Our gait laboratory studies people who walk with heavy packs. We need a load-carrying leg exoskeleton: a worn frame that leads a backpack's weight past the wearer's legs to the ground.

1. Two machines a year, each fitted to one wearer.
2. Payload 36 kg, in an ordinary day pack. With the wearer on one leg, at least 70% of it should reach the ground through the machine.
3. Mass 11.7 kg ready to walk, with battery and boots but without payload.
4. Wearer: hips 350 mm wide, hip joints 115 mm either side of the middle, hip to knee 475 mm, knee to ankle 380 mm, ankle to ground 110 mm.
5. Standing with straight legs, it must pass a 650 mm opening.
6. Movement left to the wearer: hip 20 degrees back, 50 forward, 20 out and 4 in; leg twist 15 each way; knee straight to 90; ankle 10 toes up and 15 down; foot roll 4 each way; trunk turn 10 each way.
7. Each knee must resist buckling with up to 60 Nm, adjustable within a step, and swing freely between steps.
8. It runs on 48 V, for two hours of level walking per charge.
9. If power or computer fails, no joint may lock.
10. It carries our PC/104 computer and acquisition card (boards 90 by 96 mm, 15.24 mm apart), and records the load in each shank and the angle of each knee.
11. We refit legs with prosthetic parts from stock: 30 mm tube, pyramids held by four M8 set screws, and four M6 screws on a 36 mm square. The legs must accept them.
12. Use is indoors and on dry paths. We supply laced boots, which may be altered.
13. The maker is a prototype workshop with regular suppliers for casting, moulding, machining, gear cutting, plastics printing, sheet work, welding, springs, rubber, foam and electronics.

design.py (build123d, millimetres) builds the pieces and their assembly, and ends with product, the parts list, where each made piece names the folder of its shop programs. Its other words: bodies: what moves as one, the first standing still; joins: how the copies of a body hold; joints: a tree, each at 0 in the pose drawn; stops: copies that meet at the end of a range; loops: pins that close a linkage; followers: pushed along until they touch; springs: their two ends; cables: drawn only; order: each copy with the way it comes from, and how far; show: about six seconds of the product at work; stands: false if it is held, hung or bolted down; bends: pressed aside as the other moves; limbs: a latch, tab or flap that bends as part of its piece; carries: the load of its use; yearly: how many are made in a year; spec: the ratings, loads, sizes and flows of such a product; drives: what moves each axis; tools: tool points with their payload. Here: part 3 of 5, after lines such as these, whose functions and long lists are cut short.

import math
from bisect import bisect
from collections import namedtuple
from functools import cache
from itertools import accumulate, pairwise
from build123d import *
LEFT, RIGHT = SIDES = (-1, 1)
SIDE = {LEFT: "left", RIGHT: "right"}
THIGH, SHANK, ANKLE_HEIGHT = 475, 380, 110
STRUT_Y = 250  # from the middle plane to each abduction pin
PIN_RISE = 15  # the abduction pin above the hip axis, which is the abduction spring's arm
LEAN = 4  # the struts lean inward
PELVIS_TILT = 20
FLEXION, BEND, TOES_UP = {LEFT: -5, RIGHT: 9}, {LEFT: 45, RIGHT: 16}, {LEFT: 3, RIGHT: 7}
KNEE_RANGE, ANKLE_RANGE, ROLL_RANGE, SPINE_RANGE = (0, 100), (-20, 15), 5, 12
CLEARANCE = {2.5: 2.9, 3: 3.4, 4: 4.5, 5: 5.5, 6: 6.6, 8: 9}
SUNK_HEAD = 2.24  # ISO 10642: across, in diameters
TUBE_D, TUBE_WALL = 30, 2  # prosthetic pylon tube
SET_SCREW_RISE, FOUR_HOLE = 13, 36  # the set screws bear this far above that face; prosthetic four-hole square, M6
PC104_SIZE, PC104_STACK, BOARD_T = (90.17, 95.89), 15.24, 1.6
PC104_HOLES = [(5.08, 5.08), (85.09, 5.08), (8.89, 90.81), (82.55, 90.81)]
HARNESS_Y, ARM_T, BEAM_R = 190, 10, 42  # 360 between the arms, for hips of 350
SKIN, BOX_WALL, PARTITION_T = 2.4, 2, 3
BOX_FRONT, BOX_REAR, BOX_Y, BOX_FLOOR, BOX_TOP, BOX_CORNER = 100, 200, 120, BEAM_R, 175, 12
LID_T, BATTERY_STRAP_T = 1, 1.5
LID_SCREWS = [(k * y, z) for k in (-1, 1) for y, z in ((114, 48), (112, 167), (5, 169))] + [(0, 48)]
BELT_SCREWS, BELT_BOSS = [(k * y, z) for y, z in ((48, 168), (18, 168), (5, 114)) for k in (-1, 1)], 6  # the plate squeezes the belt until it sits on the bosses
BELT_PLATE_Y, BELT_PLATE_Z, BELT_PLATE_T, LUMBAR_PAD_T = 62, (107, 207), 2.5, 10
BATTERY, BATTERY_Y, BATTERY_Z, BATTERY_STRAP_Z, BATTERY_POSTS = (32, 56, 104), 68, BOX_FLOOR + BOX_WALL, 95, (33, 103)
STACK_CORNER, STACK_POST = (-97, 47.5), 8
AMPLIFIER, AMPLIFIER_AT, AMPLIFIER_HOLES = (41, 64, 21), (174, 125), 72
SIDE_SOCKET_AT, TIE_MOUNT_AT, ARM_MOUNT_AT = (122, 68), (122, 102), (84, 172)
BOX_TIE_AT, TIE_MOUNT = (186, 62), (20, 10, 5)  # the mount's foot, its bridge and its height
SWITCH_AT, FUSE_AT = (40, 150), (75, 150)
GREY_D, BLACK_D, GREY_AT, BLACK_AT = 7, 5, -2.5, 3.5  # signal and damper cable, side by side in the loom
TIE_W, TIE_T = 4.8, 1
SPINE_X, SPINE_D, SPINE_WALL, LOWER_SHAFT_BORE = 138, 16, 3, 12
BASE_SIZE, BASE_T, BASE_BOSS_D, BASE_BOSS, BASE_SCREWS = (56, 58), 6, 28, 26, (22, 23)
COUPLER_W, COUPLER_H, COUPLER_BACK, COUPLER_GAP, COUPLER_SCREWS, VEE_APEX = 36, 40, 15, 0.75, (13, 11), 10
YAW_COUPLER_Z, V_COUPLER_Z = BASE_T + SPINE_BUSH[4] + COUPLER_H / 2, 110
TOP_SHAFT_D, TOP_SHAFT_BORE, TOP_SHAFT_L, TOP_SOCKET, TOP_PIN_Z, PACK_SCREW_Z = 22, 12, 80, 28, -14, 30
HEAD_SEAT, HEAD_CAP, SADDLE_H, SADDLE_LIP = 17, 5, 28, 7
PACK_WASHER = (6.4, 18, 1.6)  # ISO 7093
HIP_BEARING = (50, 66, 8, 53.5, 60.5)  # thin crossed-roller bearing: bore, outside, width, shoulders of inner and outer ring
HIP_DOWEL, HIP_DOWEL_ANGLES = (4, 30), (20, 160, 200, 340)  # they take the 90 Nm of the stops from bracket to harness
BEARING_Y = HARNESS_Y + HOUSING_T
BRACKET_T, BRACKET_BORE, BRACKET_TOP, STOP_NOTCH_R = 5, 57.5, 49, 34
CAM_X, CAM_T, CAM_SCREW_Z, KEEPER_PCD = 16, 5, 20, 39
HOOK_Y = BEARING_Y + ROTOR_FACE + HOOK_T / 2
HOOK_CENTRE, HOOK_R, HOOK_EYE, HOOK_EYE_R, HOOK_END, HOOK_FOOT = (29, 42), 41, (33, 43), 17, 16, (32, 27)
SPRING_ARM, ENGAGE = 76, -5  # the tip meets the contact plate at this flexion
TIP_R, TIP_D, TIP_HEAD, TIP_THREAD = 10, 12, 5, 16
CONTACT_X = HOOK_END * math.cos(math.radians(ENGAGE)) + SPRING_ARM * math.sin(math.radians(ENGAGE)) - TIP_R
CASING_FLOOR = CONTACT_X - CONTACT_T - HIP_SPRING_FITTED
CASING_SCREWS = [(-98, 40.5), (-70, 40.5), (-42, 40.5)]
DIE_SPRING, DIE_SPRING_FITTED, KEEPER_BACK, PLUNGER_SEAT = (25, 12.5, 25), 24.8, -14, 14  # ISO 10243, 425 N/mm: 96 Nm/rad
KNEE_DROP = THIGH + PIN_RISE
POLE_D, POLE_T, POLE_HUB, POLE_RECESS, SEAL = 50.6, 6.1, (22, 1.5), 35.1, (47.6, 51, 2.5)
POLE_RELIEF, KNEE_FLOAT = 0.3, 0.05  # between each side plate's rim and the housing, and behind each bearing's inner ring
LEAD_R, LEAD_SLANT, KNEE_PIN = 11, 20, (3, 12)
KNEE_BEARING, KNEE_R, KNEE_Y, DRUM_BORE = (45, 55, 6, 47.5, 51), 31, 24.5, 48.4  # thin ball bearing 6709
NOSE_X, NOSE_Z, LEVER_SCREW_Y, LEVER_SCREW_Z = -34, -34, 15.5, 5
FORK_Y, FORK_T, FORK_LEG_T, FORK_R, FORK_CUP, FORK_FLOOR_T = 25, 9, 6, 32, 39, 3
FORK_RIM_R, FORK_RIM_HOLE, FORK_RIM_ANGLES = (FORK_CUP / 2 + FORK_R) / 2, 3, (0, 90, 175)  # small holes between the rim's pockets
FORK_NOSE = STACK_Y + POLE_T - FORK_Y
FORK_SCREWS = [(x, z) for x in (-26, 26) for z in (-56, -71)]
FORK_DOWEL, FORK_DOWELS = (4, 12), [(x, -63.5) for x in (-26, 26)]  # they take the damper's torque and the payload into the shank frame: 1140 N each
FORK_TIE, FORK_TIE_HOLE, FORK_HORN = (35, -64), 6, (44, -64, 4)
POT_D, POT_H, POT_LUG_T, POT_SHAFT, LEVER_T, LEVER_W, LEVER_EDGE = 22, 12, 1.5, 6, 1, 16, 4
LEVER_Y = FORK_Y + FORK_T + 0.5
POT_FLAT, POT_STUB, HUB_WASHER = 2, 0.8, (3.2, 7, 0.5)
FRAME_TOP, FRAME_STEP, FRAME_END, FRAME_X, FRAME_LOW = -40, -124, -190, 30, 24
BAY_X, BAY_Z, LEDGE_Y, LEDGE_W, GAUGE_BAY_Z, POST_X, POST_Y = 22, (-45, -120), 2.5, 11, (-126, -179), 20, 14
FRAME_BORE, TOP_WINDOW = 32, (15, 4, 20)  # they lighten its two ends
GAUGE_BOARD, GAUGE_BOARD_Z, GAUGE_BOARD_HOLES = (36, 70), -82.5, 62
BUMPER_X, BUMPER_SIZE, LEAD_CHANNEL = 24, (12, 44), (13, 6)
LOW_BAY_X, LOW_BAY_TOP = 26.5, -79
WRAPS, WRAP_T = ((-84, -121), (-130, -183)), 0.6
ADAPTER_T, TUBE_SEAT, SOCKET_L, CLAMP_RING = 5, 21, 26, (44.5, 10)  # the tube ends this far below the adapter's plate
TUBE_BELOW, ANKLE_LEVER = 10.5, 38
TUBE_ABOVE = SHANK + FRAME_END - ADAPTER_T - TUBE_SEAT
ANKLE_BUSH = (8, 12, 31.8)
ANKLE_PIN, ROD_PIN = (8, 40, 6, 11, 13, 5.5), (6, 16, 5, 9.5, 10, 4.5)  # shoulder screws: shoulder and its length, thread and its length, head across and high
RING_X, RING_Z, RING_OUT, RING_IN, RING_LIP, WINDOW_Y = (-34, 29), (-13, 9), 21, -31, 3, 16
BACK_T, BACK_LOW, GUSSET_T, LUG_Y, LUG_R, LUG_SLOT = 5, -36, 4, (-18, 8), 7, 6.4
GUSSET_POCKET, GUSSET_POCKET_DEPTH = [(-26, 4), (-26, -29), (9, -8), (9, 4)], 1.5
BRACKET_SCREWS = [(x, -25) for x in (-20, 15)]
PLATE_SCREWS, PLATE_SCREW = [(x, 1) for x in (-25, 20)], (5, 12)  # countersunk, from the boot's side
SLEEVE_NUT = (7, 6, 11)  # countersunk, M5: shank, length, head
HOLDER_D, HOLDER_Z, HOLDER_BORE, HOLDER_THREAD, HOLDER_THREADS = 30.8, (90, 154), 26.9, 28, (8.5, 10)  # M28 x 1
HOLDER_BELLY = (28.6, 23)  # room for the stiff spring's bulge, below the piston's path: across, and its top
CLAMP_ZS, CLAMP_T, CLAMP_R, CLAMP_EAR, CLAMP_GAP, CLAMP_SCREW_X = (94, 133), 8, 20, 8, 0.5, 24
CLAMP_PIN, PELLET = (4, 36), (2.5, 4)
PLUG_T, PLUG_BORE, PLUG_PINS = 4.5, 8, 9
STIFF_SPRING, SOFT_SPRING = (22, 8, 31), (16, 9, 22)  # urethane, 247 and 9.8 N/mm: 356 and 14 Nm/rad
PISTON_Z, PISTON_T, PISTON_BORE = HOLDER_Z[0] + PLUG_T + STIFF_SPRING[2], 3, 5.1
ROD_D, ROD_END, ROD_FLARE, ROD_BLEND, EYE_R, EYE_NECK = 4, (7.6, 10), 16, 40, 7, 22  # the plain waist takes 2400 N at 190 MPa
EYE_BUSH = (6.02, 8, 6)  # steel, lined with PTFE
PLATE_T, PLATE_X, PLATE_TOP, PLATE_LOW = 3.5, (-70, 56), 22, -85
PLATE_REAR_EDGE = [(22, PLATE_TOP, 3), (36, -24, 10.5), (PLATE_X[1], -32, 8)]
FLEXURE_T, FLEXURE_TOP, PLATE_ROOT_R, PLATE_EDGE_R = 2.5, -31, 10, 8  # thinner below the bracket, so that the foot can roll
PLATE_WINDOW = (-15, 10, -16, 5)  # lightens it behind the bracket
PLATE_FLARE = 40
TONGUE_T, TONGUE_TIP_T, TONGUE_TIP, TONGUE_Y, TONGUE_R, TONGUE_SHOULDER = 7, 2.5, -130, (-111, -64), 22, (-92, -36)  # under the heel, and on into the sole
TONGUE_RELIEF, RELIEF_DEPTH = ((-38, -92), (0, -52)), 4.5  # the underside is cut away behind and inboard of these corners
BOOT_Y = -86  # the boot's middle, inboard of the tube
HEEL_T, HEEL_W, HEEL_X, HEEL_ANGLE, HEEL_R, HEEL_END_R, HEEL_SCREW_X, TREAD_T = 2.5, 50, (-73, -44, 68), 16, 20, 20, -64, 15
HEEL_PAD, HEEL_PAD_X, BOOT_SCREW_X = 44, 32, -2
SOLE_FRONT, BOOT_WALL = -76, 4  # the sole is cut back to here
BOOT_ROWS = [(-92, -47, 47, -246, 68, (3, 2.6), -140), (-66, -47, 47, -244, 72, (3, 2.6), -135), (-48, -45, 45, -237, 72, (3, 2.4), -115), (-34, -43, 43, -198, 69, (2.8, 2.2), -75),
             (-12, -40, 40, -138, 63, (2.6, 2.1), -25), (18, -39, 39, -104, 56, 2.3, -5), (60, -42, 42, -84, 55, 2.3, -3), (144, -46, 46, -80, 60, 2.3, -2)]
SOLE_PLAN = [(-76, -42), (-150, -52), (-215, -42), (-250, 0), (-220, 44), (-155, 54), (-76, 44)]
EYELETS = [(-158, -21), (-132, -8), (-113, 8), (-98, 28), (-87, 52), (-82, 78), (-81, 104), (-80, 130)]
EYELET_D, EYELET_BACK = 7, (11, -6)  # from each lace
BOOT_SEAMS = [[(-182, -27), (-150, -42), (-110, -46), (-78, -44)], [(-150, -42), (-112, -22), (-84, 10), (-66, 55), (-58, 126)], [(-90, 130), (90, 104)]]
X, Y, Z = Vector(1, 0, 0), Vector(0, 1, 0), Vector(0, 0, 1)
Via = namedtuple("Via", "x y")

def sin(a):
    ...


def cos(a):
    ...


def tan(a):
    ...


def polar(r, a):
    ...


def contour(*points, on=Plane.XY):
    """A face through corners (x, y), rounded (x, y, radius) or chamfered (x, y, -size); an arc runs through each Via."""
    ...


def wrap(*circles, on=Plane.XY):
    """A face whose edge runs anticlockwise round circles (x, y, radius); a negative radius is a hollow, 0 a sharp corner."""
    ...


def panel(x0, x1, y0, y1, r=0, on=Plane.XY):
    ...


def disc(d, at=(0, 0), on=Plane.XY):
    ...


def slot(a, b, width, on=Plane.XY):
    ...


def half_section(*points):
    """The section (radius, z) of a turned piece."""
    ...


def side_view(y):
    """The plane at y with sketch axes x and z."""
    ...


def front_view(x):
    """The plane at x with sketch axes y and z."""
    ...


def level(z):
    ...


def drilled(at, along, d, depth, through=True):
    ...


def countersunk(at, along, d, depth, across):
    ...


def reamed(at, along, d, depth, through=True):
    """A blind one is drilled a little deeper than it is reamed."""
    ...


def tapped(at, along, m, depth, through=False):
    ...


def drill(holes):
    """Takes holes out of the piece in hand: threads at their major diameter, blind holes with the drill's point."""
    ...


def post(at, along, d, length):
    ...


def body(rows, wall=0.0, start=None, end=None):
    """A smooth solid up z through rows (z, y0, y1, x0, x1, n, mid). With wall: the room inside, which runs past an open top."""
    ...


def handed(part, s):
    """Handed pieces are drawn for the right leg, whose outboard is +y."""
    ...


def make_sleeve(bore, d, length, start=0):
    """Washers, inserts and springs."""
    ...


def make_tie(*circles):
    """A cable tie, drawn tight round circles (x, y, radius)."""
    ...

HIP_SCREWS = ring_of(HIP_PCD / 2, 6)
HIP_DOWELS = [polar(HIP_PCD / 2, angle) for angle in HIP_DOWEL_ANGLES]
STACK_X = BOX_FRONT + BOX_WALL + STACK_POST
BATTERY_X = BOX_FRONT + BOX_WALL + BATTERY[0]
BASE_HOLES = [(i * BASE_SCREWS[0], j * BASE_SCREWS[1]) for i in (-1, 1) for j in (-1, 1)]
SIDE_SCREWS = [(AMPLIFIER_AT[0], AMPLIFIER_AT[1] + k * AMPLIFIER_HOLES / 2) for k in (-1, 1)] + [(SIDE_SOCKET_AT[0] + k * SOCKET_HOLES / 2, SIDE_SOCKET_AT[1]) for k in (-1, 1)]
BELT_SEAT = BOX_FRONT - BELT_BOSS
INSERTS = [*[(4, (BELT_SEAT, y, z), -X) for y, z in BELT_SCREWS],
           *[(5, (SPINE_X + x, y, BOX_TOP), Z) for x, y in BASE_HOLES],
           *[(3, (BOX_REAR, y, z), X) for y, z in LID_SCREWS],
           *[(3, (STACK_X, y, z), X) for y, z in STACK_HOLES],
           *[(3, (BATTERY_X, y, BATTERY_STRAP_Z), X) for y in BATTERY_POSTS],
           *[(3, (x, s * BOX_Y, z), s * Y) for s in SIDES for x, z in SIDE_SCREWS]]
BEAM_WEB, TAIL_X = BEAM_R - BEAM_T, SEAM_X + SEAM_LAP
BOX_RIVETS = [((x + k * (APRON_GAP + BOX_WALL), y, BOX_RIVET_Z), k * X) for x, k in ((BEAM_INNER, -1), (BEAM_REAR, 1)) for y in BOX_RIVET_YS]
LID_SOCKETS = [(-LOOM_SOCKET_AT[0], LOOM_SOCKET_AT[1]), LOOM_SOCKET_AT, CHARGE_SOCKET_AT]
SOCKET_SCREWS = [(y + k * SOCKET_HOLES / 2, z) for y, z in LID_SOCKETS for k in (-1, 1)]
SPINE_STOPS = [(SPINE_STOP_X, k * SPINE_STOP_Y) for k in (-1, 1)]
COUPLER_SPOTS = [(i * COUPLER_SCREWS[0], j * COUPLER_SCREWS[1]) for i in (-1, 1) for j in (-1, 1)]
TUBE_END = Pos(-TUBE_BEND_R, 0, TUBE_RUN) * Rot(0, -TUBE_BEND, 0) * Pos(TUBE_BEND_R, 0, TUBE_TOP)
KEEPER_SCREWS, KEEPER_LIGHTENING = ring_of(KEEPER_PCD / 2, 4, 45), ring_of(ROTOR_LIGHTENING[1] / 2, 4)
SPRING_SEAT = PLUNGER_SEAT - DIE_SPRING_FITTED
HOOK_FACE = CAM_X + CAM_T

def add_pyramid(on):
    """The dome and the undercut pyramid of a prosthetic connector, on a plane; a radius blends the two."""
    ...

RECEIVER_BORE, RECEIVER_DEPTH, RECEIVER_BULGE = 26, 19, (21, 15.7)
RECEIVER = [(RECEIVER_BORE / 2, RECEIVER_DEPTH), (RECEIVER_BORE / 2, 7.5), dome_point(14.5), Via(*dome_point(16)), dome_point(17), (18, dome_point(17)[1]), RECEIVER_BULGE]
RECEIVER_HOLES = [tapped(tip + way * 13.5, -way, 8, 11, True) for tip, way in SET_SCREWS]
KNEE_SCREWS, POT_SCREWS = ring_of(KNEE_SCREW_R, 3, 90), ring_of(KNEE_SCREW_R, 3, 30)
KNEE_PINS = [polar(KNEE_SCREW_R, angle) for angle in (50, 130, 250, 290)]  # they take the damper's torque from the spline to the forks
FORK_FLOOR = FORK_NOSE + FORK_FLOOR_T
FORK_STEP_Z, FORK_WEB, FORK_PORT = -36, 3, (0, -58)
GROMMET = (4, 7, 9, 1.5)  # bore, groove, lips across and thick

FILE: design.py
def fork_holes(s):
    return [*[drilled((x, s * FORK_FLOOR, z), -s * Y, 3.2, FORK_FLOOR_T) for x, z in KNEE_SCREWS], *[tapped((x, s * FORK_FLOOR, z), -s * Y, 2.5, FORK_FLOOR_T, True) for x, z in POT_SCREWS],
            *[reamed((x, s * FORK_FLOOR, z), -s * Y, KNEE_PIN[0] + 0.02, FORK_FLOOR_T) for x, z in KNEE_PINS], *[reamed((x, s * FORK_LEG_T, z), -s * Y, FORK_DOWEL[0] + 0.02, FORK_LEG_T) for x, z in FORK_DOWELS],
            *[drilled((x, s * FORK_T, z), -s * Y, FORK_RIM_HOLE, FORK_T) for x, z in (polar(FORK_RIM_R, angle) for angle in FORK_RIM_ANGLES)],
            *[drilled((x, s * FORK_LEG_T, z), -s * Y, CLEARANCE[4], FORK_LEG_T) for x, z in FORK_SCREWS], drilled((FORK_PORT[0], s * FORK_WEB, FORK_PORT[1]), -s * Y, GROMMET[1], FORK_WEB),
            drilled((FORK_TIE[0], s * FORK_LEG_T, FORK_TIE[1]), -s * Y, FORK_TIE_HOLE, FORK_LEG_T)]


def make_knee_fork(s):
    """Carries a knee bearing and takes the damper's torque down to the shank frame. Each knee has one of each hand."""
    bore, _, _, shoulder, _ = KNEE_BEARING
    face, seat = KNEE_Y + KNEE_FLOAT - FORK_Y, (bore - 0.02) / 2  # g6: it slides into the bearing, and presses no ball
    (front, upper), (_, lower), (rear, _), _ = FORK_SCREWS
    with BuildPart() as fork:
        extrude(wrap((0, 0, FORK_R), (-50, -33, -24), (front, upper, 5.5), (front, lower, 5.5), (0, -96, -27), (rear, lower, 5.5), FORK_HORN, (52, -30, -26), on=side_view(0)), FORK_T, Y)
        extrude(panel(-60, 60, -90, FORK_STEP_Z, on=side_view(FORK_LEG_T)), FORK_T, Y, mode=Mode.SUBTRACT)
        revolve(contour((0, 0), (shoulder / 2, 0), (shoulder / 2, face), (seat, face), (seat, FORK_NOSE, -0.4), (0, FORK_NOSE)), Axis.Y)
        extrude(disc(FORK_CUP, on=side_view(FORK_FLOOR)), 20, Y, mode=Mode.SUBTRACT)
        extrude(disc(POLE_HUB[0], on=side_view(FORK_NOSE)), 20, Y, mode=Mode.SUBTRACT)
        # lightening pockets, and a channel for the leads of coil and potentiometer
        extrude([panel(-18, 18, -64, FORK_STEP_Z - 3, 6, side_view(FORK_WEB)), panel(-3.5, 3.5, -45, 0, on=side_view(FORK_WEB))], FORK_T, Y, mode=Mode.SUBTRACT)
        with BuildSketch(side_view(FORK_T)):
            for start, end in ((15, 75), (105, 160), (190, 240), (300, 345)):
                SlotArc(Edge.make_circle(FORK_RIM_R, start_angle=start, end_angle=end), 7)
        extrude(amount=FORK_T - FORK_WEB, dir=-Y, mode=Mode.SUBTRACT)
        drill(fork_holes(RIGHT))
    return handed(fork.part, s)


def make_grommet():
    bore, groove, d, lip = GROMMET
    with BuildPart() as grommet:
        revolve(half_section((bore / 2, -lip), (d / 2, -lip, 1), (d / 2, 0), (groove / 2, 0), (groove / 2, FORK_WEB), (d / 2, FORK_WEB), (d / 2, FORK_WEB + lip, 1), (bore / 2, FORK_WEB + lip)), Axis.Z)
    return grommet.part


KNEE_LOOM = (FORK_HORN[0] - 2, FORK_LEG_T + GREY_D / 2)


def make_knee_tie():
    """Passes through the outboard fork's horn, and holds the loom on the shank."""
    (x, y), front, rear = KNEE_LOOM, FORK_TIE[0] + math.sqrt(FORK_TIE_HOLE ** 2 - TIE_W ** 2) / 2, FORK_HORN[0] + FORK_HORN[2]
    return make_tie((front - 0.9, 0.1, 0.2), (rear, 0, 0.2), (x + BLACK_AT, y, BLACK_D / 2), (x + GREY_AT, y, GREY_D / 2))


def make_potentiometer():
    with BuildPart() as pot:
        revolve(half_section((0, 0), (POT_D / 2, 0), (POT_D / 2, POT_H, -0.8), (POT_SHAFT / 2 + 0.03, POT_H), (POT_SHAFT / 2 + 0.03, 4), (0, 4)), Axis.Z)
        extrude([slot((0.7 * x, 0.7 * y), (x, y), 7) for x, y in POT_SCREWS], POT_LUG_T, Z)
        extrude([disc(CLEARANCE[2.5], at) for at in POT_SCREWS], POT_LUG_T, Z, mode=Mode.SUBTRACT)
    return pot.part


POT_SHOULDER = LEVER_Y - FORK_Y - FORK_FLOOR
POT_SHAFT_HOLES = [tapped((0, 0, POT_SHOULDER + POT_STUB), -Z, 3, 6.5)]


def make_potentiometer_shaft():
    """Its flatted stub is lower than the lever is thick."""
    with BuildPart() as shaft:
        extrude(disc(POT_SHAFT, on=level(4)), POT_SHOULDER + POT_STUB - 4, Z)
        extrude([panel(-5, 5, k * POT_FLAT, k * 5, on=level(POT_SHOULDER)) for k in (-1, 1)], POT_STUB, Z, mode=Mode.SUBTRACT)
        drill(POT_SHAFT_HOLES)
    return shaft.part


LEVER_DROP = LEVER_Y - LEVER_SCREW_Y


def make_pot_lever():
    """Ties the potentiometer's shaft to the knee housing. The flats clock it, and the hub screw clamps it on their shoulders without play; z points outboard."""
    inner, low = NOSE_X, -LEVER_DROP - LEVER_EDGE
    with BuildPart() as lever:
        extrude(contour((8, 0), (inner, 0, LEVER_T), (inner, low), (inner - LEVER_T, low), (inner - LEVER_T, LEVER_T, 2 * LEVER_T), (8, LEVER_T), on=side_view(-LEVER_W)), 2 * LEVER_W, Y)
        extrude(wrap((0, 0, 6), (inner + 5, LEVER_W / 2 + 1, 0), (inner - 5, LEVER_W / 2 + 1, 0), (inner - 5, -LEVER_W / 2 - 1, 0), (inner + 5, -LEVER_W / 2 - 1, 0)), 40, both=True, mode=Mode.INTERSECT)
        extrude(disc(POT_SHAFT + 0.4) & panel(-5, 5, -POT_FLAT - 0.05, POT_FLAT + 0.05), LEVER_T, Z, mode=Mode.SUBTRACT)
        add([post((inner, k * LEVER_SCREW_Z, -LEVER_DROP), -X, CLEARANCE[3], LEVER_T) for k in (-1, 1)], mode=Mode.SUBTRACT)
    return lever.part


def make_bumper():
    with BuildPart() as bumper:
        extrude(panel(-BUMPER_SIZE[0] / 2, BUMPER_SIZE[0] / 2, -BUMPER_SIZE[1] / 2, BUMPER_SIZE[1] / 2, 2), NOSE_Z - FRAME_TOP, Z)
    return bumper.part


# ================================================================ shank
FOUR_HOLES = [(i * FOUR_HOLE / 2, j * FOUR_HOLE / 2) for i in (-1, 1) for j in (-1, 1)]
BOARD_SCREW_ZS = [GAUGE_BOARD_Z + k * GAUGE_BOARD_HOLES / 2 for k in (-1, 1)]
FRAME_HOLES = [*[tapped((x, s * FORK_Y, z), -s * Y, 4, 7.5) for s in SIDES for x, z in FORK_SCREWS], *[tapped((0, LEDGE_Y, z), -Y, 3, 2 * LEDGE_Y, True) for z in BOARD_SCREW_ZS],
               *[reamed((x, s * FORK_Y, z), -s * Y, FORK_DOWEL[0], FORK_DOWEL[1] - FORK_LEG_T + 0.5, False) for s in SIDES for x, z in FORK_DOWELS],
               *[tapped((x, y, FRAME_END), Z, 6, 8.5) for x, y in FOUR_HOLES], drilled((0, 0, FRAME_END), Z, FRAME_BORE, GAUGE_BAY_Z[1] + 1 - FRAME_END)]


def make_shank_frame():
    """The upper bay holds the gauge board; the four posts of the lower bay carry the strain gauges."""
    step, corner = FRAME_STEP, 6.5
    bay = lambda ledge, on: [panel(-x, x, top, BAY_Z[1] + ledge, corner, on) for x, top in ((BAY_X, BAY_Z[0] - ledge), (LOW_BAY_X, LOW_BAY_TOP))]
    with BuildPart() as frame:
        extrude(contour((-FRAME_X, FRAME_TOP), (-FRAME_X, step + 2), (-FRAME_LOW, step - 2, corner), (-FRAME_LOW, FRAME_END), (FRAME_LOW, FRAME_END), (FRAME_LOW, step - 2, corner), (FRAME_X, step + 2),
                        (FRAME_X, FRAME_TOP), on=side_view(0)), FORK_Y, both=True)
        for s in SIDES:
            extrude(bay(0, side_view(s * LEDGE_Y)), FORK_Y, s * Y, mode=Mode.SUBTRACT)
            extrude([panel(k * 2.5, k * POST_Y, BAY_Z[0] - 5, BAY_Z[1] + 4, 3.5, front_view(s * FRAME_X)) for k in (-1, 1)], FRAME_X - BAY_X + 1, -s * X, mode=Mode.SUBTRACT)
        extrude([*bay(LEDGE_W, side_view(0)), panel(-POST_X, POST_X, *GAUGE_BAY_Z, corner, side_view(0))], FORK_Y, both=True, mode=Mode.SUBTRACT)
        x, near, far = TOP_WINDOW
        extrude([panel(-x, x, s * near, s * far, corner, level(FRAME_TOP)) for s in SIDES], FRAME_TOP - BAY_Z[0], -Z, mode=Mode.SUBTRACT)
        extrude(panel(-POST_Y, POST_Y, GAUGE_BAY_Z[0] - corner, GAUGE_BAY_Z[1] + corner, 3.5, front_view(0)), FRAME_X, both=True, mode=Mode.SUBTRACT)
        for s in SIDES:
            extrude(panel(-LEAD_CHANNEL[0] / 2, LEAD_CHANNEL[0] / 2, GAUGE_BAY_Z[0] - 10, BAY_Z[1] + 10, on=side_view(s * FORK_Y)), LEAD_CHANNEL[1], -s * Y, mode=Mode.SUBTRACT)  # for the gauges' leads
        drill(FRAME_HOLES)
    return frame.part


def make_gauge_board():
    with BuildPart() as board:
        extrude(panel(-GAUGE_BOARD[0] / 2, GAUGE_BOARD[0] / 2, -GAUGE_BOARD[1] / 2, GAUGE_BOARD[1] / 2, 3), BOARD_T, Z)
        extrude([disc(3.2, (0, k * GAUGE_BOARD_HOLES / 2)) for k in (-1, 1)], BOARD_T, Z, mode=Mode.SUBTRACT)
    return board.part


def make_strain_gauge():
    with BuildPart() as gauge:
        extrude(panel(-3.5, 3.5, -7, 7), 0.4, Z)
    return gauge.part


def make_wrap(half, heights):
    with BuildPart() as tape:
        x, y = half + WRAP_T, FORK_Y + WRAP_T
        extrude(panel(-x, x, -y, y, WRAP_T + 0.4, level(heights[1])) - panel(-half, half, -FORK_Y, FORK_Y, on=level(heights[1])), heights[0] - heights[1], Z)
    return tape.part


ADAPTER_HOLES = [drilled((x, y, 0), -Z, CLEARANCE[6], ADAPTER_T) for x, y in FOUR_HOLES]


def make_pyramid_adapter():
    with BuildPart() as adapter:
        extrude(panel(-FRAME_LOW, FRAME_LOW, -FRAME_LOW, FRAME_LOW, 6), ADAPTER_T, -Z)
        add_pyramid(Plane.XY)
        drill(ADAPTER_HOLES)
    return adapter.part


SOCKET_END, PINCH_X, PINCH_SEAT, SLIT_W = TUBE_SEAT + SOCKET_L, -18.2, 6.5, 3
PINCH_Z = SOCKET_END - CLAMP_RING[1] / 2
PINCH_HOLES = [drilled((PINCH_X, PINCH_SEAT, PINCH_Z), -Y, CLEARANCE[4], PINCH_SEAT), tapped((PINCH_X, -SLIT_W / 2, PINCH_Z), -Y, 4, PINCH_SEAT - SLIT_W / 2, True)]


def make_tube_adapter():
    """A pyramid receiver on a slit socket; z points down the shank."""
    r, ring = TUBE_D / 2, CLAMP_RING[0] / 2
    with BuildPart() as adapter:
        revolve(half_section(*RECEIVER, (RECEIVER_BULGE[0], 18), (r + 2.5, 24, 3), (r + 2.5, SOCKET_END - CLAMP_RING[1] - 4, 3), (ring, SOCKET_END - CLAMP_RING[1]), (ring, SOCKET_END, -0.5), (r, SOCKET_END, -0.5),
                             (r, TUBE_SEAT), (RECEIVER_BORE / 2, TUBE_SEAT)), Axis.Z)
        extrude(slot((0, TUBE_SEAT + 6), (0, SOCKET_END + 5), SLIT_W, front_view(-10)), 20, -X, mode=Mode.SUBTRACT)
        for k in (-1, 1):
            extrude(slot((PINCH_X, PINCH_Z), (PINCH_X - 10, PINCH_Z), 7.6, side_view(k * PINCH_SEAT)), 20, k * Y, mode=Mode.SUBTRACT)
        drill(RECEIVER_HOLES + PINCH_HOLES)
    return adapter.part


SHANK_TUBE_HOLES = [reamed((0, TUBE_D / 2, 0), -Y, ANKLE_BUSH[1], TUBE_D), *[reamed((0, TUBE_D / 2, z), -Y, CLAMP_PIN[0], TUBE_D) for z in CLAMP_ZS]]


def make_shank_tube():
    with BuildPart() as tube:
        extrude(disc(TUBE_D, on=level(-TUBE_BELOW)) - disc(TUBE_D - 2 * TUBE_WALL, on=level(-TUBE_BELOW)), TUBE_BELOW + TUBE_ABOVE, Z)
        drill(SHANK_TUBE_HOLES)
    return tube.part


# ================================================================ ankle and foot
def make_ankle_bush():
    bore, d, length = ANKLE_BUSH
    with BuildPart() as bush:
        revolve(half_section((bore / 2 + 0.01, -length / 2, -0.3), (d / 2 + 0.015, -length / 2, -0.5), (d / 2 + 0.015, length / 2, -0.5), (bore / 2 + 0.01, length / 2, -0.3)), Axis.Z)
    return bush.part


CRADLE_D = TUBE_D + 0.1


def ankle_holes(s):
    holes = [drilled((x, s * (RING_IN + BACK_T), z), -s * Y, SLEEVE_NUT[0], BACK_T) for x, z in BRACKET_SCREWS] + [tapped((x, s * RING_IN, z), s * Y, PLATE_SCREW[0], 10) for x, z in PLATE_SCREWS]
    for x, face, end, (d, length, m, *_) in ((0, RING_OUT, RING_IN, ANKLE_PIN), (ANKLE_LEVER, LUG_Y[1], LUG_Y[0], ROD_PIN)):
        holes += [drilled((x, s * face, 0), -s * Y, d, length, False), tapped((x, s * (face - length), 0), -s * Y, m, face - length - end, True)]
    return holes


def make_ankle_bracket(s):
    """The tube swings in its window, whose ends are bevelled to cradle it over a third of its girth at the stops; the rod hangs between the lugs at the rear."""
    (front, rear), (low, top) = RING_X, RING_Z
    with BuildPart() as bracket:
        extrude(contour((RING_IN, top), (RING_IN, FLEXURE_TOP), (RING_IN + 0.5, BACK_LOW), (RING_IN + BACK_T, BACK_LOW), (RING_OUT - 8, low, 10.5), (RING_OUT, low), (RING_OUT, top), on=front_view(front)),
                rear - front, X)
        extrude(contour(*((*at, 3.2) for at in GUSSET_POCKET), on=front_view(front)), GUSSET_POCKET_DEPTH, X, mode=Mode.SUBTRACT)
        extrude(contour((front, RING_IN), (rear, RING_IN), (rear, RING_OUT, 8), (front, RING_OUT, 8), on=level(BACK_LOW)), top - BACK_LOW, Z, mode=Mode.INTERSECT)
        extrude(panel(front + GUSSET_T, rear - GUSSET_T, RING_IN + BACK_T, RING_OUT + 20, 6.5, level(low)), 50, -Z, mode=Mode.SUBTRACT)
        extrude(panel(front + GUSSET_T, rear - GUSSET_T, -WINDOW_Y, WINDOW_Y, 6.5, level(top - RING_LIP)), 30, -Z, mode=Mode.SUBTRACT)
        extrude(panel(-9, 9, -WINDOW_Y, WINDOW_Y, 2.6, level(top)), RING_LIP, -Z, mode=Mode.SUBTRACT)
        add([post((0, 0, 0), (-sin(angle), 0, cos(angle)), CRADLE_D, 2 * top) for angle in ANKLE_RANGE], mode=Mode.SUBTRACT)
        extrude(wrap((rear - 1, top, 0), (rear - 1, low - 2.5, 0), (rear, low - 2.5, 0), (rear + 6.5, low - 2, -6.5), (ANKLE_LEVER, 0, LUG_R), (ANKLE_LEVER + LUG_R - 4, top - 4, 4), on=side_view(LUG_Y[0])), LUG_Y[1] - LUG_Y[0], Y)
        extrude(panel(rear, rear + 30, -LUG_SLOT / 2, LUG_SLOT / 2, on=level(top)), 30, -Z, mode=Mode.SUBTRACT)
        drill(ankle_holes(RIGHT))
    return handed(bracket.part, s)

ROD_HOLES = [reamed((0, EYE_BUSH[2] / 2, 0), -Y, EYE_BUSH[1], EYE_BUSH[2]), tapped((0, 0, PISTON_Z), -Z, 5, 9)]


def rod_section():
    end, flare = ROD_END[0] / 2, PISTON_Z - ROD_END[1]
    return half_section((0, -EYE_R), (EYE_R, -EYE_R), (EYE_R, 0), (ROD_D / 2, EYE_NECK, ROD_BLEND), (ROD_D / 2, flare - ROD_FLARE, ROD_BLEND), (end, flare), (end, PISTON_Z), (0, PISTON_Z))


def make_ankle_rod():
    """One piece with its eye and its flared end, on which a tight screw holds the piston."""
    half = EYE_BUSH[2] / 2
    with BuildPart() as rod:
        revolve(rod_section(), Axis.Z)
        extrude([panel(-EYE_R, EYE_R, k * half, k * EYE_R, on=level(-EYE_R)) for k in (-1, 1)], EYE_R + EYE_NECK, Z, mode=Mode.SUBTRACT)
        extrude(contour((-EYE_R - 1, -1), polar(EYE_R, 190), Via(0, -EYE_R + 0.05), polar(EYE_R, 350), (EYE_R + 1, -1), (EYE_R + 1, -EYE_R - 1), (-EYE_R - 1, -EYE_R - 1), on=side_view(0)), EYE_R, both=True, mode=Mode.SUBTRACT)
        drill(ROD_HOLES)
    return rod.part


def make_piston():
    """Lies between the two urethane springs and loads one or the other."""
    r, bore = HOLDER_BORE / 2 - 0.1, PISTON_BORE / 2
    with BuildPart() as piston:
        revolve(half_section((bore, 0), (r, 0, -0.5), (r, PISTON_T, -0.5), (bore, PISTON_T)), Axis.Z)
    return piston.part


HOLDER_L = HOLDER_Z[1] - HOLDER_Z[0]
HOLDER_SEATS = [(z - HOLDER_Z[0] - CLAMP_T / 2 - 0.2, z - HOLDER_Z[0] + CLAMP_T / 2) for z in CLAMP_ZS]


def make_spring_holder():
    """The shoulders of its two seats hang the stiff spring's 2400 N on the clamps."""
    r, seat, bore, thread, (low, high) = HOLDER_D / 2, TUBE_D / 2, HOLDER_BORE / 2, HOLDER_THREAD / 2, HOLDER_THREADS
    ((_, lower), (start, upper)), belly = HOLDER_SEATS, HOLDER_BELLY[0] / 2
    with BuildPart() as holder:
        revolve(half_section((thread, 0), (seat, 0, -0.3), (seat, lower), (r, lower), (r, start), (seat, start), (seat, upper), (r, upper), (r, HOLDER_L, -0.3), (thread, HOLDER_L),
                             (thread, HOLDER_L - high), (bore, HOLDER_L - high), (bore, HOLDER_BELLY[1]), (belly, HOLDER_BELLY[1]), (belly, low), (thread, low)), Axis.Z)
    return holder.part


PLUG_HOLES = [drilled((k * PLUG_PINS, 0, 0), Z, 2.5, PLUG_T) for k in (-1, 1)] + [drilled((0, HOLDER_THREAD / 2, PLUG_T / 2), -Y, PELLET[0] - 0.1, PELLET[1], False)]


def make_holder_plug():
    """Turned with a pin spanner, it sets the angle at which its spring engages; a nylon pellet in its thread keeps the setting."""
    with BuildPart() as plug:
        revolve(half_section((PLUG_BORE / 2, 0), (HOLDER_THREAD / 2, 0, -0.6), (HOLDER_THREAD / 2, PLUG_T, -0.6), (PLUG_BORE / 2, PLUG_T)), Axis.Z)
        drill(PLUG_HOLES)
    return plug.part


def make_stiff_spring():
    return make_sleeve(STIFF_SPRING[1], STIFF_SPRING[0], STIFF_SPRING[2])


def make_soft_spring():
    return make_sleeve(SOFT_SPRING[1], SOFT_SPRING[0], SOFT_SPRING[2])


CLAMP_SCREW_XS = [k * (ANKLE_LEVER / 2 + CLAMP_SCREW_X) for k in (-1, 1)]
CLAMP_PIN_HOLE = drilled((-ANKLE_LEVER / 2, CLAMP_R, 0), -Y, CLAMP_PIN[0] + 0.1, CLAMP_R - TUBE_D / 2 + 0.5)
CLAMP_HOLES = [CLAMP_PIN_HOLE, *[tapped((x, CLAMP_EAR, 0), -Y, 4, CLAMP_EAR - CLAMP_GAP, True) for x in CLAMP_SCREW_XS]]
CLAMP_CAP_HOLES = [CLAMP_PIN_HOLE, *[drilled((x, CLAMP_EAR, 0), -Y, CLEARANCE[4], CLAMP_EAR - CLAMP_GAP) for x in CLAMP_SCREW_XS]]


def clamp_half(holes):
    """Two halves squeeze the shank tube and the holder side by side, and hang on a pin through the tube."""
    x, end = ANKLE_LEVER / 2, CLAMP_SCREW_XS[1] + 5
    with BuildPart() as half:
        extrude(wrap((-end, CLAMP_GAP, 0), (end, CLAMP_GAP, 0), (end - 1, CLAMP_EAR - 1, 1), (x + CLAMP_R + 0.5, CLAMP_EAR + 1.6, -1.6), (x, 0, CLAMP_R), (0, 15, -4), (-x, 0, CLAMP_R),
                     (-x - CLAMP_R - 0.5, CLAMP_EAR + 1.6, -1.6), (1 - end, CLAMP_EAR - 1, 1)), CLAMP_T / 2, both=True)
        extrude([disc(TUBE_D, (-x, 0)), disc(TUBE_D, (x, 0))], CLAMP_T, both=True, mode=Mode.SUBTRACT)
        drill(holes)
    return half.part


def make_holder_clamp():
    return clamp_half(CLAMP_HOLES)


def make_holder_clamp_cap():
    return clamp_half(CLAMP_CAP_HOLES)


BOOT_FLOOR, RELIEF_Z = PLATE_LOW + TONGUE_T, PLATE_LOW + RELIEF_DEPTH
RUN_OUT = math.sqrt(PLATE_ROOT_R ** 2 - (PLATE_ROOT_R - PLATE_T + FLEXURE_T) ** 2)
HEEL_SCREWS, BOOT_SCREWS = ([(x, BOOT_Y + k * y) for k in (-1, 1)] for x, y in ((HEEL_SCREW_X, 14), (BOOT_SCREW_X, 16)))


def leg_plane(s):
    """The leaning leg's frame, seen from the level boot."""
    return Rot(-s * LEAN, 0, 0)


def boot_plate_holes(s):
    lean, m = Plane(leg_plane(s)), PLATE_SCREW[0]
    return [*[countersunk(lean.from_local_coords((x, s * (RING_IN - PLATE_T), z)), s * lean.y_dir, d, PLATE_T, head)
              for spots, d, head in ((BRACKET_SCREWS, SLEEVE_NUT[0], SLEEVE_NUT[2]), (PLATE_SCREWS, CLEARANCE[m], SUNK_HEAD * m)) for x, z in spots],
            *[countersunk((x, s * y, BOOT_FLOOR), -Z, SLEEVE_NUT[0], TONGUE_T, SLEEVE_NUT[2]) for x, y in HEEL_SCREWS],
            *[drilled((x, s * y, RELIEF_Z), Z, CLEARANCE[5], TONGUE_T - RELIEF_DEPTH) for x, y in BOOT_SCREWS]]


def plate_face(y, z):
    """Where the leaning face at y crosses the height z."""
    return y / cos(LEAN) + z * tan(LEAN), z


@cache
def plate_blank():
    (front, rear), (inner, outer), lean, (near, far) = PLATE_X, TONGUE_Y, leg_plane(RIGHT), TONGUE_RELIEF
    upright = lambda y, z: tuple((lean * Pos(0, y, z)).position)[1:]
    pad, thin, sweep = RING_IN - PLATE_T, RING_IN - FLEXURE_T, math.degrees(math.asin(RUN_OUT / PLATE_ROOT_R))
    run_out = lambda a: upright(thin - PLATE_ROOT_R * (1 - cos(a)), FLEXURE_TOP - RUN_OUT + PLATE_ROOT_R * sin(a))
    flare = (BOOT_FLOOR + RING_IN * sin(LEAN)) / cos(LEAN)
    with BuildPart() as plate:
        extrude(contour(upright(RING_IN, PLATE_TOP), upright(pad, PLATE_TOP), run_out(sweep), Via(*run_out(sweep / 2)), run_out(0), (*plate_face(thin, BOOT_FLOOR), PLATE_ROOT_R), (inner, BOOT_FLOOR),
                        (inner, PLATE_LOW), (*plate_face(RING_IN, PLATE_LOW), PLATE_EDGE_R), on=front_view(TONGUE_TIP)), rear - TONGUE_TIP, X)
        extrude(contour((rear, 0), (TONGUE_SHOULDER[0], 0), TONGUE_SHOULDER, (TONGUE_TIP, outer, TONGUE_R), (TONGUE_TIP, inner, TONGUE_R), (rear, inner, TONGUE_R)), ANKLE_HEIGHT, both=True, mode=Mode.INTERSECT)
        extrude(lean * contour((front, PLATE_TOP, 3), *PLATE_REAR_EDGE, (rear, -ANKLE_HEIGHT), (TONGUE_TIP, -ANKLE_HEIGHT), (TONGUE_TIP, flare), (front, flare, PLATE_FLARE), on=side_view(0)),
                -2 * inner, both=True, mode=Mode.INTERSECT)
        extrude(contour((SOLE_FRONT, PLATE_LOW), (TONGUE_TIP, BOOT_FLOOR - TONGUE_TIP_T), (TONGUE_TIP, PLATE_LOW), on=side_view(0)), -inner, -Y, mode=Mode.SUBTRACT)
        extrude(contour((near[0], 2 * inner), (*near, 15), (*far, 15), (rear, far[1]), (rear, 2 * inner), on=level(PLATE_LOW)), RELIEF_DEPTH, Z, mode=Mode.SUBTRACT)
    return plate.part


def make_boot_plate(s):
    """Stands beside the boot and flexes as the foot rolls; its thick tongue leads the ankle's 87 Nm into the sole."""
    blank = plate_blank()
    with BuildPart() as plate:
        add(blank)
        extrude(leg_plane(RIGHT) * panel(*PLATE_WINDOW, 6.5, side_view(RING_IN)), 2 * PLATE_T, both=True, mode=Mode.SUBTRACT)
        drill(boot_plate_holes(RIGHT))
    return handed(plate.part, s)


HEEL_LOW = TREAD_T - ANKLE_HEIGHT
HEEL_KNEE = HEEL_X[1] + (PLATE_LOW - HEEL_T - HEEL_LOW) / tan(HEEL_ANGLE)


def make_heel_spring():
    """A cranked leaf under the heel, bolted to the boot plate. With its pad it gives 8 under 1250 N, at 500 MPa."""
    (front, crank, rear), shift, under = HEEL_X, HEEL_T * tan(HEEL_ANGLE / 2), PLATE_LOW - HEEL_T
    with BuildPart() as leaf:
        extrude(contour((front, under), (crank, under, HEEL_R), (HEEL_KNEE, HEEL_LOW, HEEL_R + HEEL_T), (rear, HEEL_LOW), (rear, HEEL_LOW + HEEL_T), (HEEL_KNEE + shift, HEEL_LOW + HEEL_T, HEEL_R),
                        (crank + shift, PLATE_LOW, HEEL_R + HEEL_T), (front, PLATE_LOW), on=side_view(0)), HEEL_W / 2, both=True)
        extrude(contour((front, -HEEL_W / 2, 3), (rear, -HEEL_W / 2, HEEL_END_R), (rear, HEEL_W / 2, HEEL_END_R), (front, HEEL_W / 2, 3)), ANKLE_HEIGHT, -Z, mode=Mode.INTERSECT)
        extrude([disc(CLEARANCE[5], (x, y - BOOT_Y)) for x, y in HEEL_SCREWS], ANKLE_HEIGHT, -Z, mode=Mode.SUBTRACT)
    return leaf.part


HEEL_PAD_T = RELIEF_Z - HEEL_LOW - HEEL_T


def make_heel_pad():
    """Microcellular urethane of 250 N/mm."""
    with BuildPart() as pad:
        extrude(panel(-HEEL_PAD / 2, HEEL_PAD / 2, -HEEL_PAD / 2, HEEL_PAD / 2, 12), HEEL_PAD_T, Z)
    return pad.part


def make_heel_tread():
    """Cut from the boot's own heel."""
    front, rear, w = HEEL_KNEE + 6, HEEL_X[2] + 2, HEEL_W / 2 + 5
    with BuildPart() as tread:
        extrude(contour((front, -w, 5), (rear, -w, 28), (rear, w, 28), (front, w, 5), on=level(HEEL_LOW)), TREAD_T, -Z)
        extrude([panel(front + x, front + x + 5, -w, w, on=level(-ANKLE_HEIGHT)) for x in (12, 29, 46, 63)], 5, Z, mode=Mode.SUBTRACT)
    return tread.part


def boot_sole():
    ground, floor = -ANKLE_HEIGHT, BOOT_FLOOR
    lugs = ((-100, ground), (-124, ground), (-148, ground), (-172, ground), (-196, -105), (-218, -97))
    with BuildPart() as sole:
        with BuildSketch(level(ground - 1)):
            with BuildLine():
                Spline(*SOLE_PLAN)
                Line(SOLE_PLAN[-1], SOLE_PLAN[0])
            make_face()
        extrude(amount=60, dir=Z)
        extrude(contour((-260, -66), Via(-222, -95), (-165, ground), (SOLE_FRONT - 1, ground), (SOLE_FRONT - 1, floor - 4), (-165, -87), Via(-215, -77), (-260, -50), on=side_view(-60)), 120, Y, mode=Mode.INTERSECT)
        extrude([contour((x - 4, z - 6), (x + 4, z - 6), (x + 2, z + 5), (x - 2, z + 5), on=side_view(-60)) for x, z in lugs], 120, Y, mode=Mode.SUBTRACT)
    return sole.part


TEE_NUTS = [tapped((x, y - BOOT_Y, BOOT_FLOOR), Z, 5, 12, True) for x, y in BOOT_SCREWS]


@cache
def right_boot():
    floor = BOOT_FLOOR
    quarter = lambda z: (plate_face(RING_IN - PLATE_T, z)[0] - BOOT_Y - 0.5 - (z - floor) * tan(ROLL_RANGE), z)
    heel, plate = quarter(floor)[0] - 3 * PLATE_ROOT_R, plate_blank()
    eyelets = [disc(EYELET_D, (x + EYELET_BACK[0], z + EYELET_BACK[1]), side_view(-60)) for x, z in EYELETS[:-1]]
    with BuildPart() as boot:
        add(body(BOOT_ROWS))
        add(body(BOOT_ROWS, -1) & extrude([slot(a, b, 3, side_view(-60)) for seam in BOOT_SEAMS for a, b in pairwise(seam)] + eyelets, 120, Y, mode=Mode.PRIVATE))
        extrude(contour((-260, -57), Via(-215, -82), (-165, -90), (SOLE_FRONT - 2, floor - 9), (SOLE_FRONT - 2, floor), (90, floor), (90, 116), (-90, 142), (-260, 142), on=side_view(-60)), 120, Y,
                mode=Mode.INTERSECT)
        # the quarter lies flat beside the plate, with room to roll
        extrude(contour((heel, floor - 2), (80, floor - 2), (80, PLATE_TOP + 2), quarter(PLATE_TOP + 2), (*quarter(floor - 1), PLATE_ROOT_R + 6), (heel, floor - 1), on=front_view(SOLE_FRONT)), 150, X, mode=Mode.SUBTRACT)
        add(boot_sole())
        add([post((x, -15, z), Y, 8, 30) for x, z in EYELETS])  # laces
        add(body(BOOT_ROWS[1:], BOOT_WALL), mode=Mode.SUBTRACT)
        add(Pos(0, -BOOT_Y) * plate, mode=Mode.SUBTRACT)
        drill(TEE_NUTS)
    return boot.part


def make_boot(s):
    """A bought military boot whose heel is cut back, and whose sole is slit for the plate's tongue."""
    return handed(right_boot(), s)


Leg = namedtuple("Leg", "hip strut knee shank ankle foot boot rod")
PISTON_MIDDLE = PISTON_Z + PISTON_T / 2


def leg_frames(s, height):
    hip = Pos(0, 0, height) * Rot(0, FLEXION[s], 0)
    strut = hip * Pos(0, s * STRUT_Y, PIN_RISE) * leg_plane(s)
    knee = strut * Pos(0, 0, -KNEE_DROP)
    shank = knee * Rot(0, -BEND[s], 0)
    ankle = shank * Pos(0, 0, -SHANK)
    foot = ankle * Rot(0, TOES_UP[s], 0)
    x, z = polar(ANKLE_LEVER, -TOES_UP[s])
    rod = ankle * Pos(x, 0, z) * Rot(0, math.degrees(math.asin((ANKLE_LEVER - x) / PISTON_MIDDLE)), 0)
    return Leg(hip, strut, knee, shank, ankle, foot, foot * leg_plane(-s), rod)


HIP_Z = ANKLE_HEIGHT - (leg_frames(RIGHT, 0).boot * Pos(0, BOOT_Y, 0)).position.Z + 0.1
LEGS = {s: leg_frames(s, HIP_Z) for s in SIDES}
HIPS = Pos(0, 0, HIP_Z)
PELVIS = HIPS * Rot(0, -PELVIS_TILT, 0)
LID = PELVIS * Location(front_view(BOX_REAR + LID_T))
STACK = PELVIS * Location(front_view(STACK_X)) * Pos(*STACK_CORNER)
STACK_PITCH = PC104_STACK + BOARD_T
SPINE = PELVIS * Pos(SPINE_X, 0, BOX_TOP)
SPINE_TOP = SPINE * Pos(0, 0, V_COUPLER_Z) * TUBE_END
UPRIGHT, OVER, ABOUT = Rot(90, 0, 0), Rot(180, 0, 0), Rot(0, 0, 180)


def spot(frame, at, way, x=None):
    return frame * Location(Plane(at, x_dir=x, z_dir=way))


def outward(frame, s, y, x=0, z=0):
    """On side s at y from the frame's middle: z outboard, y up."""
    return spot(frame, (x, s * y, z), s * Y, -s * X)


def point(frame, *at):
    return [round(v, 4) for v in (frame * Pos(*at)).position]


def heading(frame, way):
    return [round(v, 6) for v in (frame * Pos(Vector(way))).position - frame.position]


# ================================================================ where each copy lies, and the body that it moves with
PLACES = {}


def place(name, body, *spots, s=0):
    PLACES.setdefault(name, []).extend((s, f"{SIDE[s]} {body}" if s and body != "pelvis" else body, at) for at in spots)


def place_torso():
    for name in ("Outer skin", "Inner skin", "Hip ring left", "Hip ring right", "Harness box"):
        place(name, "pelvis", PELVIS)
    place("Beam flange", "pelvis", PELVIS * Pos(0, 0, -BEAM_R), PELVIS * Pos(0, 0, BEAM_WEB))
    place("Box rivet", "pelvis", *[spot(PELVIS, at, way) for at, way in BOX_RIVETS])
    for m, at, way in INSERTS:
        place(f"Insert M{m}", "pelvis", spot(PELVIS, at, way))
    place("Waist belt", "pelvis", PELVIS)
    place("Belt plate", "pelvis", PELVIS * Location(front_view(BELT_SEAT - BELT_PLATE_T)))
    place("Lumbar pad", "pelvis", PELVIS * Location(front_view(BELT_SEAT - BELT_PLATE_T - LUMBAR_PAD_T)))
    place("Belt screw", "pelvis", *[spot(PELVIS, (BELT_SEAT - BELT_PLATE_T, y, z), -X) for y, z in BELT_SCREWS])
    strap = PELVIS * Location(front_view(BATTERY_X)) * Pos(0, BATTERY_STRAP_Z)
    place("Battery", "pelvis", PELVIS * Pos(BOX_FRONT + BOX_WALL, BATTERY_Y, BATTERY_Z))
    place("Battery strap", "pelvis", strap)
    place("Strap screw", "pelvis", *[strap * Pos(y, 0, BATTERY_STRAP_T) for y in BATTERY_POSTS])
    for k, name in enumerate(("Computer", "Acquisition card", "Breakout board")):
        place(name, "pelvis", STACK * Pos(0, 0, k * STACK_PITCH))
        place("Standoff" if k < 2 else "Stack screw", "pelvis", *[STACK * Pos(u, v, k * STACK_PITCH + BOARD_T) for u, v in PC104_HOLES])
    place("Box lid", "pelvis", LID * Pos(0, 0, -LID_T))
    place("Lid screw", "pelvis", *[LID * Pos(*at) for at in LID_SCREWS])
    place("Main switch", "pelvis", LID * Pos(*SWITCH_AT))
    place("Switch nut", "pelvis", LID * Pos(*SWITCH_AT))
    place("Fuse holder", "pelvis", LID * Pos(*FUSE_AT))
    place("Fuse holder nut", "pelvis", LID * Pos(*FUSE_AT, -LID_T) * OVER)
    for name, at in zip(("Loom socket", "Loom socket", "Charge socket"), LID_SOCKETS):
        place(name, "pelvis", LID * Pos(*at))
    place("Socket screw", "pelvis", *[LID * Pos(*at, 2) for at in SOCKET_SCREWS])
    place("Socket nut", "pelvis", *[LID * Pos(*at, -LID_T) * OVER for at in SOCKET_SCREWS])
    for s in SIDES:
        place("Amplifier", "pelvis", outward(PELVIS, s, BOX_Y, *AMPLIFIER_AT), s=s)
        place("Amplifier socket", "pelvis", outward(PELVIS, s, BOX_Y, *SIDE_SOCKET_AT), s=s)
        place("Side screw", "pelvis", *[outward(PELVIS, s, BOX_Y + 2, x, z) for x, z in SIDE_SCREWS], s=s)
        place("Tie mount", "pelvis", outward(PELVIS, s, BOX_Y, *BOX_TIE_AT), outward(PELVIS, s, BOX_Y, *TIE_MOUNT_AT), PELVIS * Pos(ARM_MOUNT_AT[0], s * ARM_MOUNT_AT[1], BEAM_R) * Rot(0, 0, -20 * s), s=s)
        place("Box tie", "pelvis", outward(PELVIS, s, BOX_Y, *BOX_TIE_AT) * UPRIGHT, s=s)
    place("Spine base", "pelvis", SPINE)
    place("Base screw", "pelvis", *[SPINE * Pos(x, y, BASE_T) for x, y in BASE_HOLES])
    place("Spine stop", "pelvis", *[SPINE * Pos(*at) for at in SPINE_STOPS])
    place("Spine bush", "pelvis", SPINE * Pos(0, 0, BASE_T), SPINE * Pos(0, 0, -BASE_BOSS) * OVER)
    place("Lower shaft", "spine", SPINE)
    for z in (YAW_COUPLER_Z, V_COUPLER_Z):
        place("Coupler", "spine", SPINE * Pos(0, 0, z))
        place("Coupler cap", "spine", SPINE * Pos(0, 0, z) * ABOUT)
        place("Coupler screw", "spine", *[spot(SPINE, (-COUPLER_BACK, y, z + dz), -X) for y, dz in COUPLER_SPOTS])
    place("Flexible shaft", "spine", SPINE * Pos(0, 0, YAW_COUPLER_Z))
    place("Spine tube", "spine", SPINE * Pos(0, 0, V_COUPLER_Z))
    place("Top shaft", "spine", SPINE_TOP)
    place("Top screw", "spine", spot(SPINE_TOP, (0, -TOP_SHAFT_D / 2, TOP_PIN_Z), -Y))
    place("Top nut", "spine", spot(SPINE_TOP, (0, TOP_SHAFT_D / 2, TOP_PIN_Z), Y))
    place("Backpack", "spine", PELVIS)
    place("Pack frame", "spine", PELVIS)
    place("Pack washer", "spine", spot(SPINE_TOP, (HEAD_SEAT, 0, PACK_SCREW_Z), X))
    place("Pack screw", "spine", spot(SPINE_TOP, (HEAD_SEAT + PACK_WASHER[2], 0, PACK_SCREW_Z), X))


def place_hip(s, leg):
    put = lambda *what: place(*what, s=s)
    rotor, spring = outward(leg.hip, s, BEARING_Y), lambda x, way: spot(HIPS, (x, s * HOOK_Y, SPRING_ARM), way, Y)
    put("Hip housing", "pelvis", outward(HIPS, s, HARNESS_Y))
    put("Hip dowel", "pelvis", *[outward(HIPS, s, BEARING_Y + BRACKET_T - HIP_DOWEL[1], x, z) for x, z in HIP_DOWELS])
    put("Hip bearing outer ring", "pelvis", outward(HIPS, s, BEARING_Y - HIP_BEARING[2]))
    put("Hip bracket", "pelvis", HIPS * Pos(0, s * (BEARING_Y + BRACKET_T / 2), 0) * UPRIGHT)
    put("Hip screw", "pelvis", *[outward(HIPS, s, BEARING_Y + BRACKET_T, x, z) for x, z in HIP_SCREWS])
    put("Spring casing", "pelvis", HIPS * Pos(0, s * HOOK_Y, 0))
    put("Casing screw", "pelvis", *[spot(HIPS, (x, s * BEARING_Y, z), -s * Y) for x, z in CASING_SCREWS])
    put("Hip spring", "pelvis", spring(CASING_FLOOR, X))
    put("Contact plate", "contact plate", spring(CONTACT_X, -X))
    put("Circlip", "pelvis", spring(CONTACT_X, X))
    put("Hip bearing inner ring", "hip", rotor * Pos(0, 0, -HIP_BEARING[2]))
    put("Hip rotor", "hip", rotor)
    put("Keeper", "hip", rotor)
    put("Keeper screw", "hip", *[rotor * Pos(x, y, KEEPER_BACK) * OVER for x, y in KEEPER_SCREWS])
    put("Abduction spring", "hip", rotor * Pos(0, 0, SPRING_SEAT))
    put("Abduction plunger", "plunger", rotor)
    put("Plunger nut", "plunger", rotor * Pos(0, 0, KEEPER_BACK) * OVER)
    put("Cam", "hip", *[spot(leg.hip, (k * (CAM_X + CAM_T / 2), s * STRUT_Y, PIN_RISE), s * X, s * Y) for k in (-1, 1)])
    put("Cam screw", "hip", *[spot(leg.hip, (-HOOK_FACE, s * HOOK_Y, k * CAM_SCREW_Z), -X) for k in (-1, 1)])
    put("Hip plunger", "hip", leg.hip * Pos(0, s * HOOK_Y, 0) * UPRIGHT)
    put("Plunger tip", "hip", spot(leg.hip, (HOOK_END - TIP_R + TIP_HEAD, s * HOOK_Y, SPRING_ARM), -X))
    put("Tip nut", "hip", spot(leg.hip, (HOOK_END, s * HOOK_Y, SPRING_ARM), -X))
    put("Abduction pin", "hip", spot(leg.hip, (0, s * STRUT_Y, PIN_RISE), X))
    put("Pin clip", "hip", spot(leg.hip, (HOOK_FACE, s * STRUT_Y, PIN_RISE), X, -s * Y))
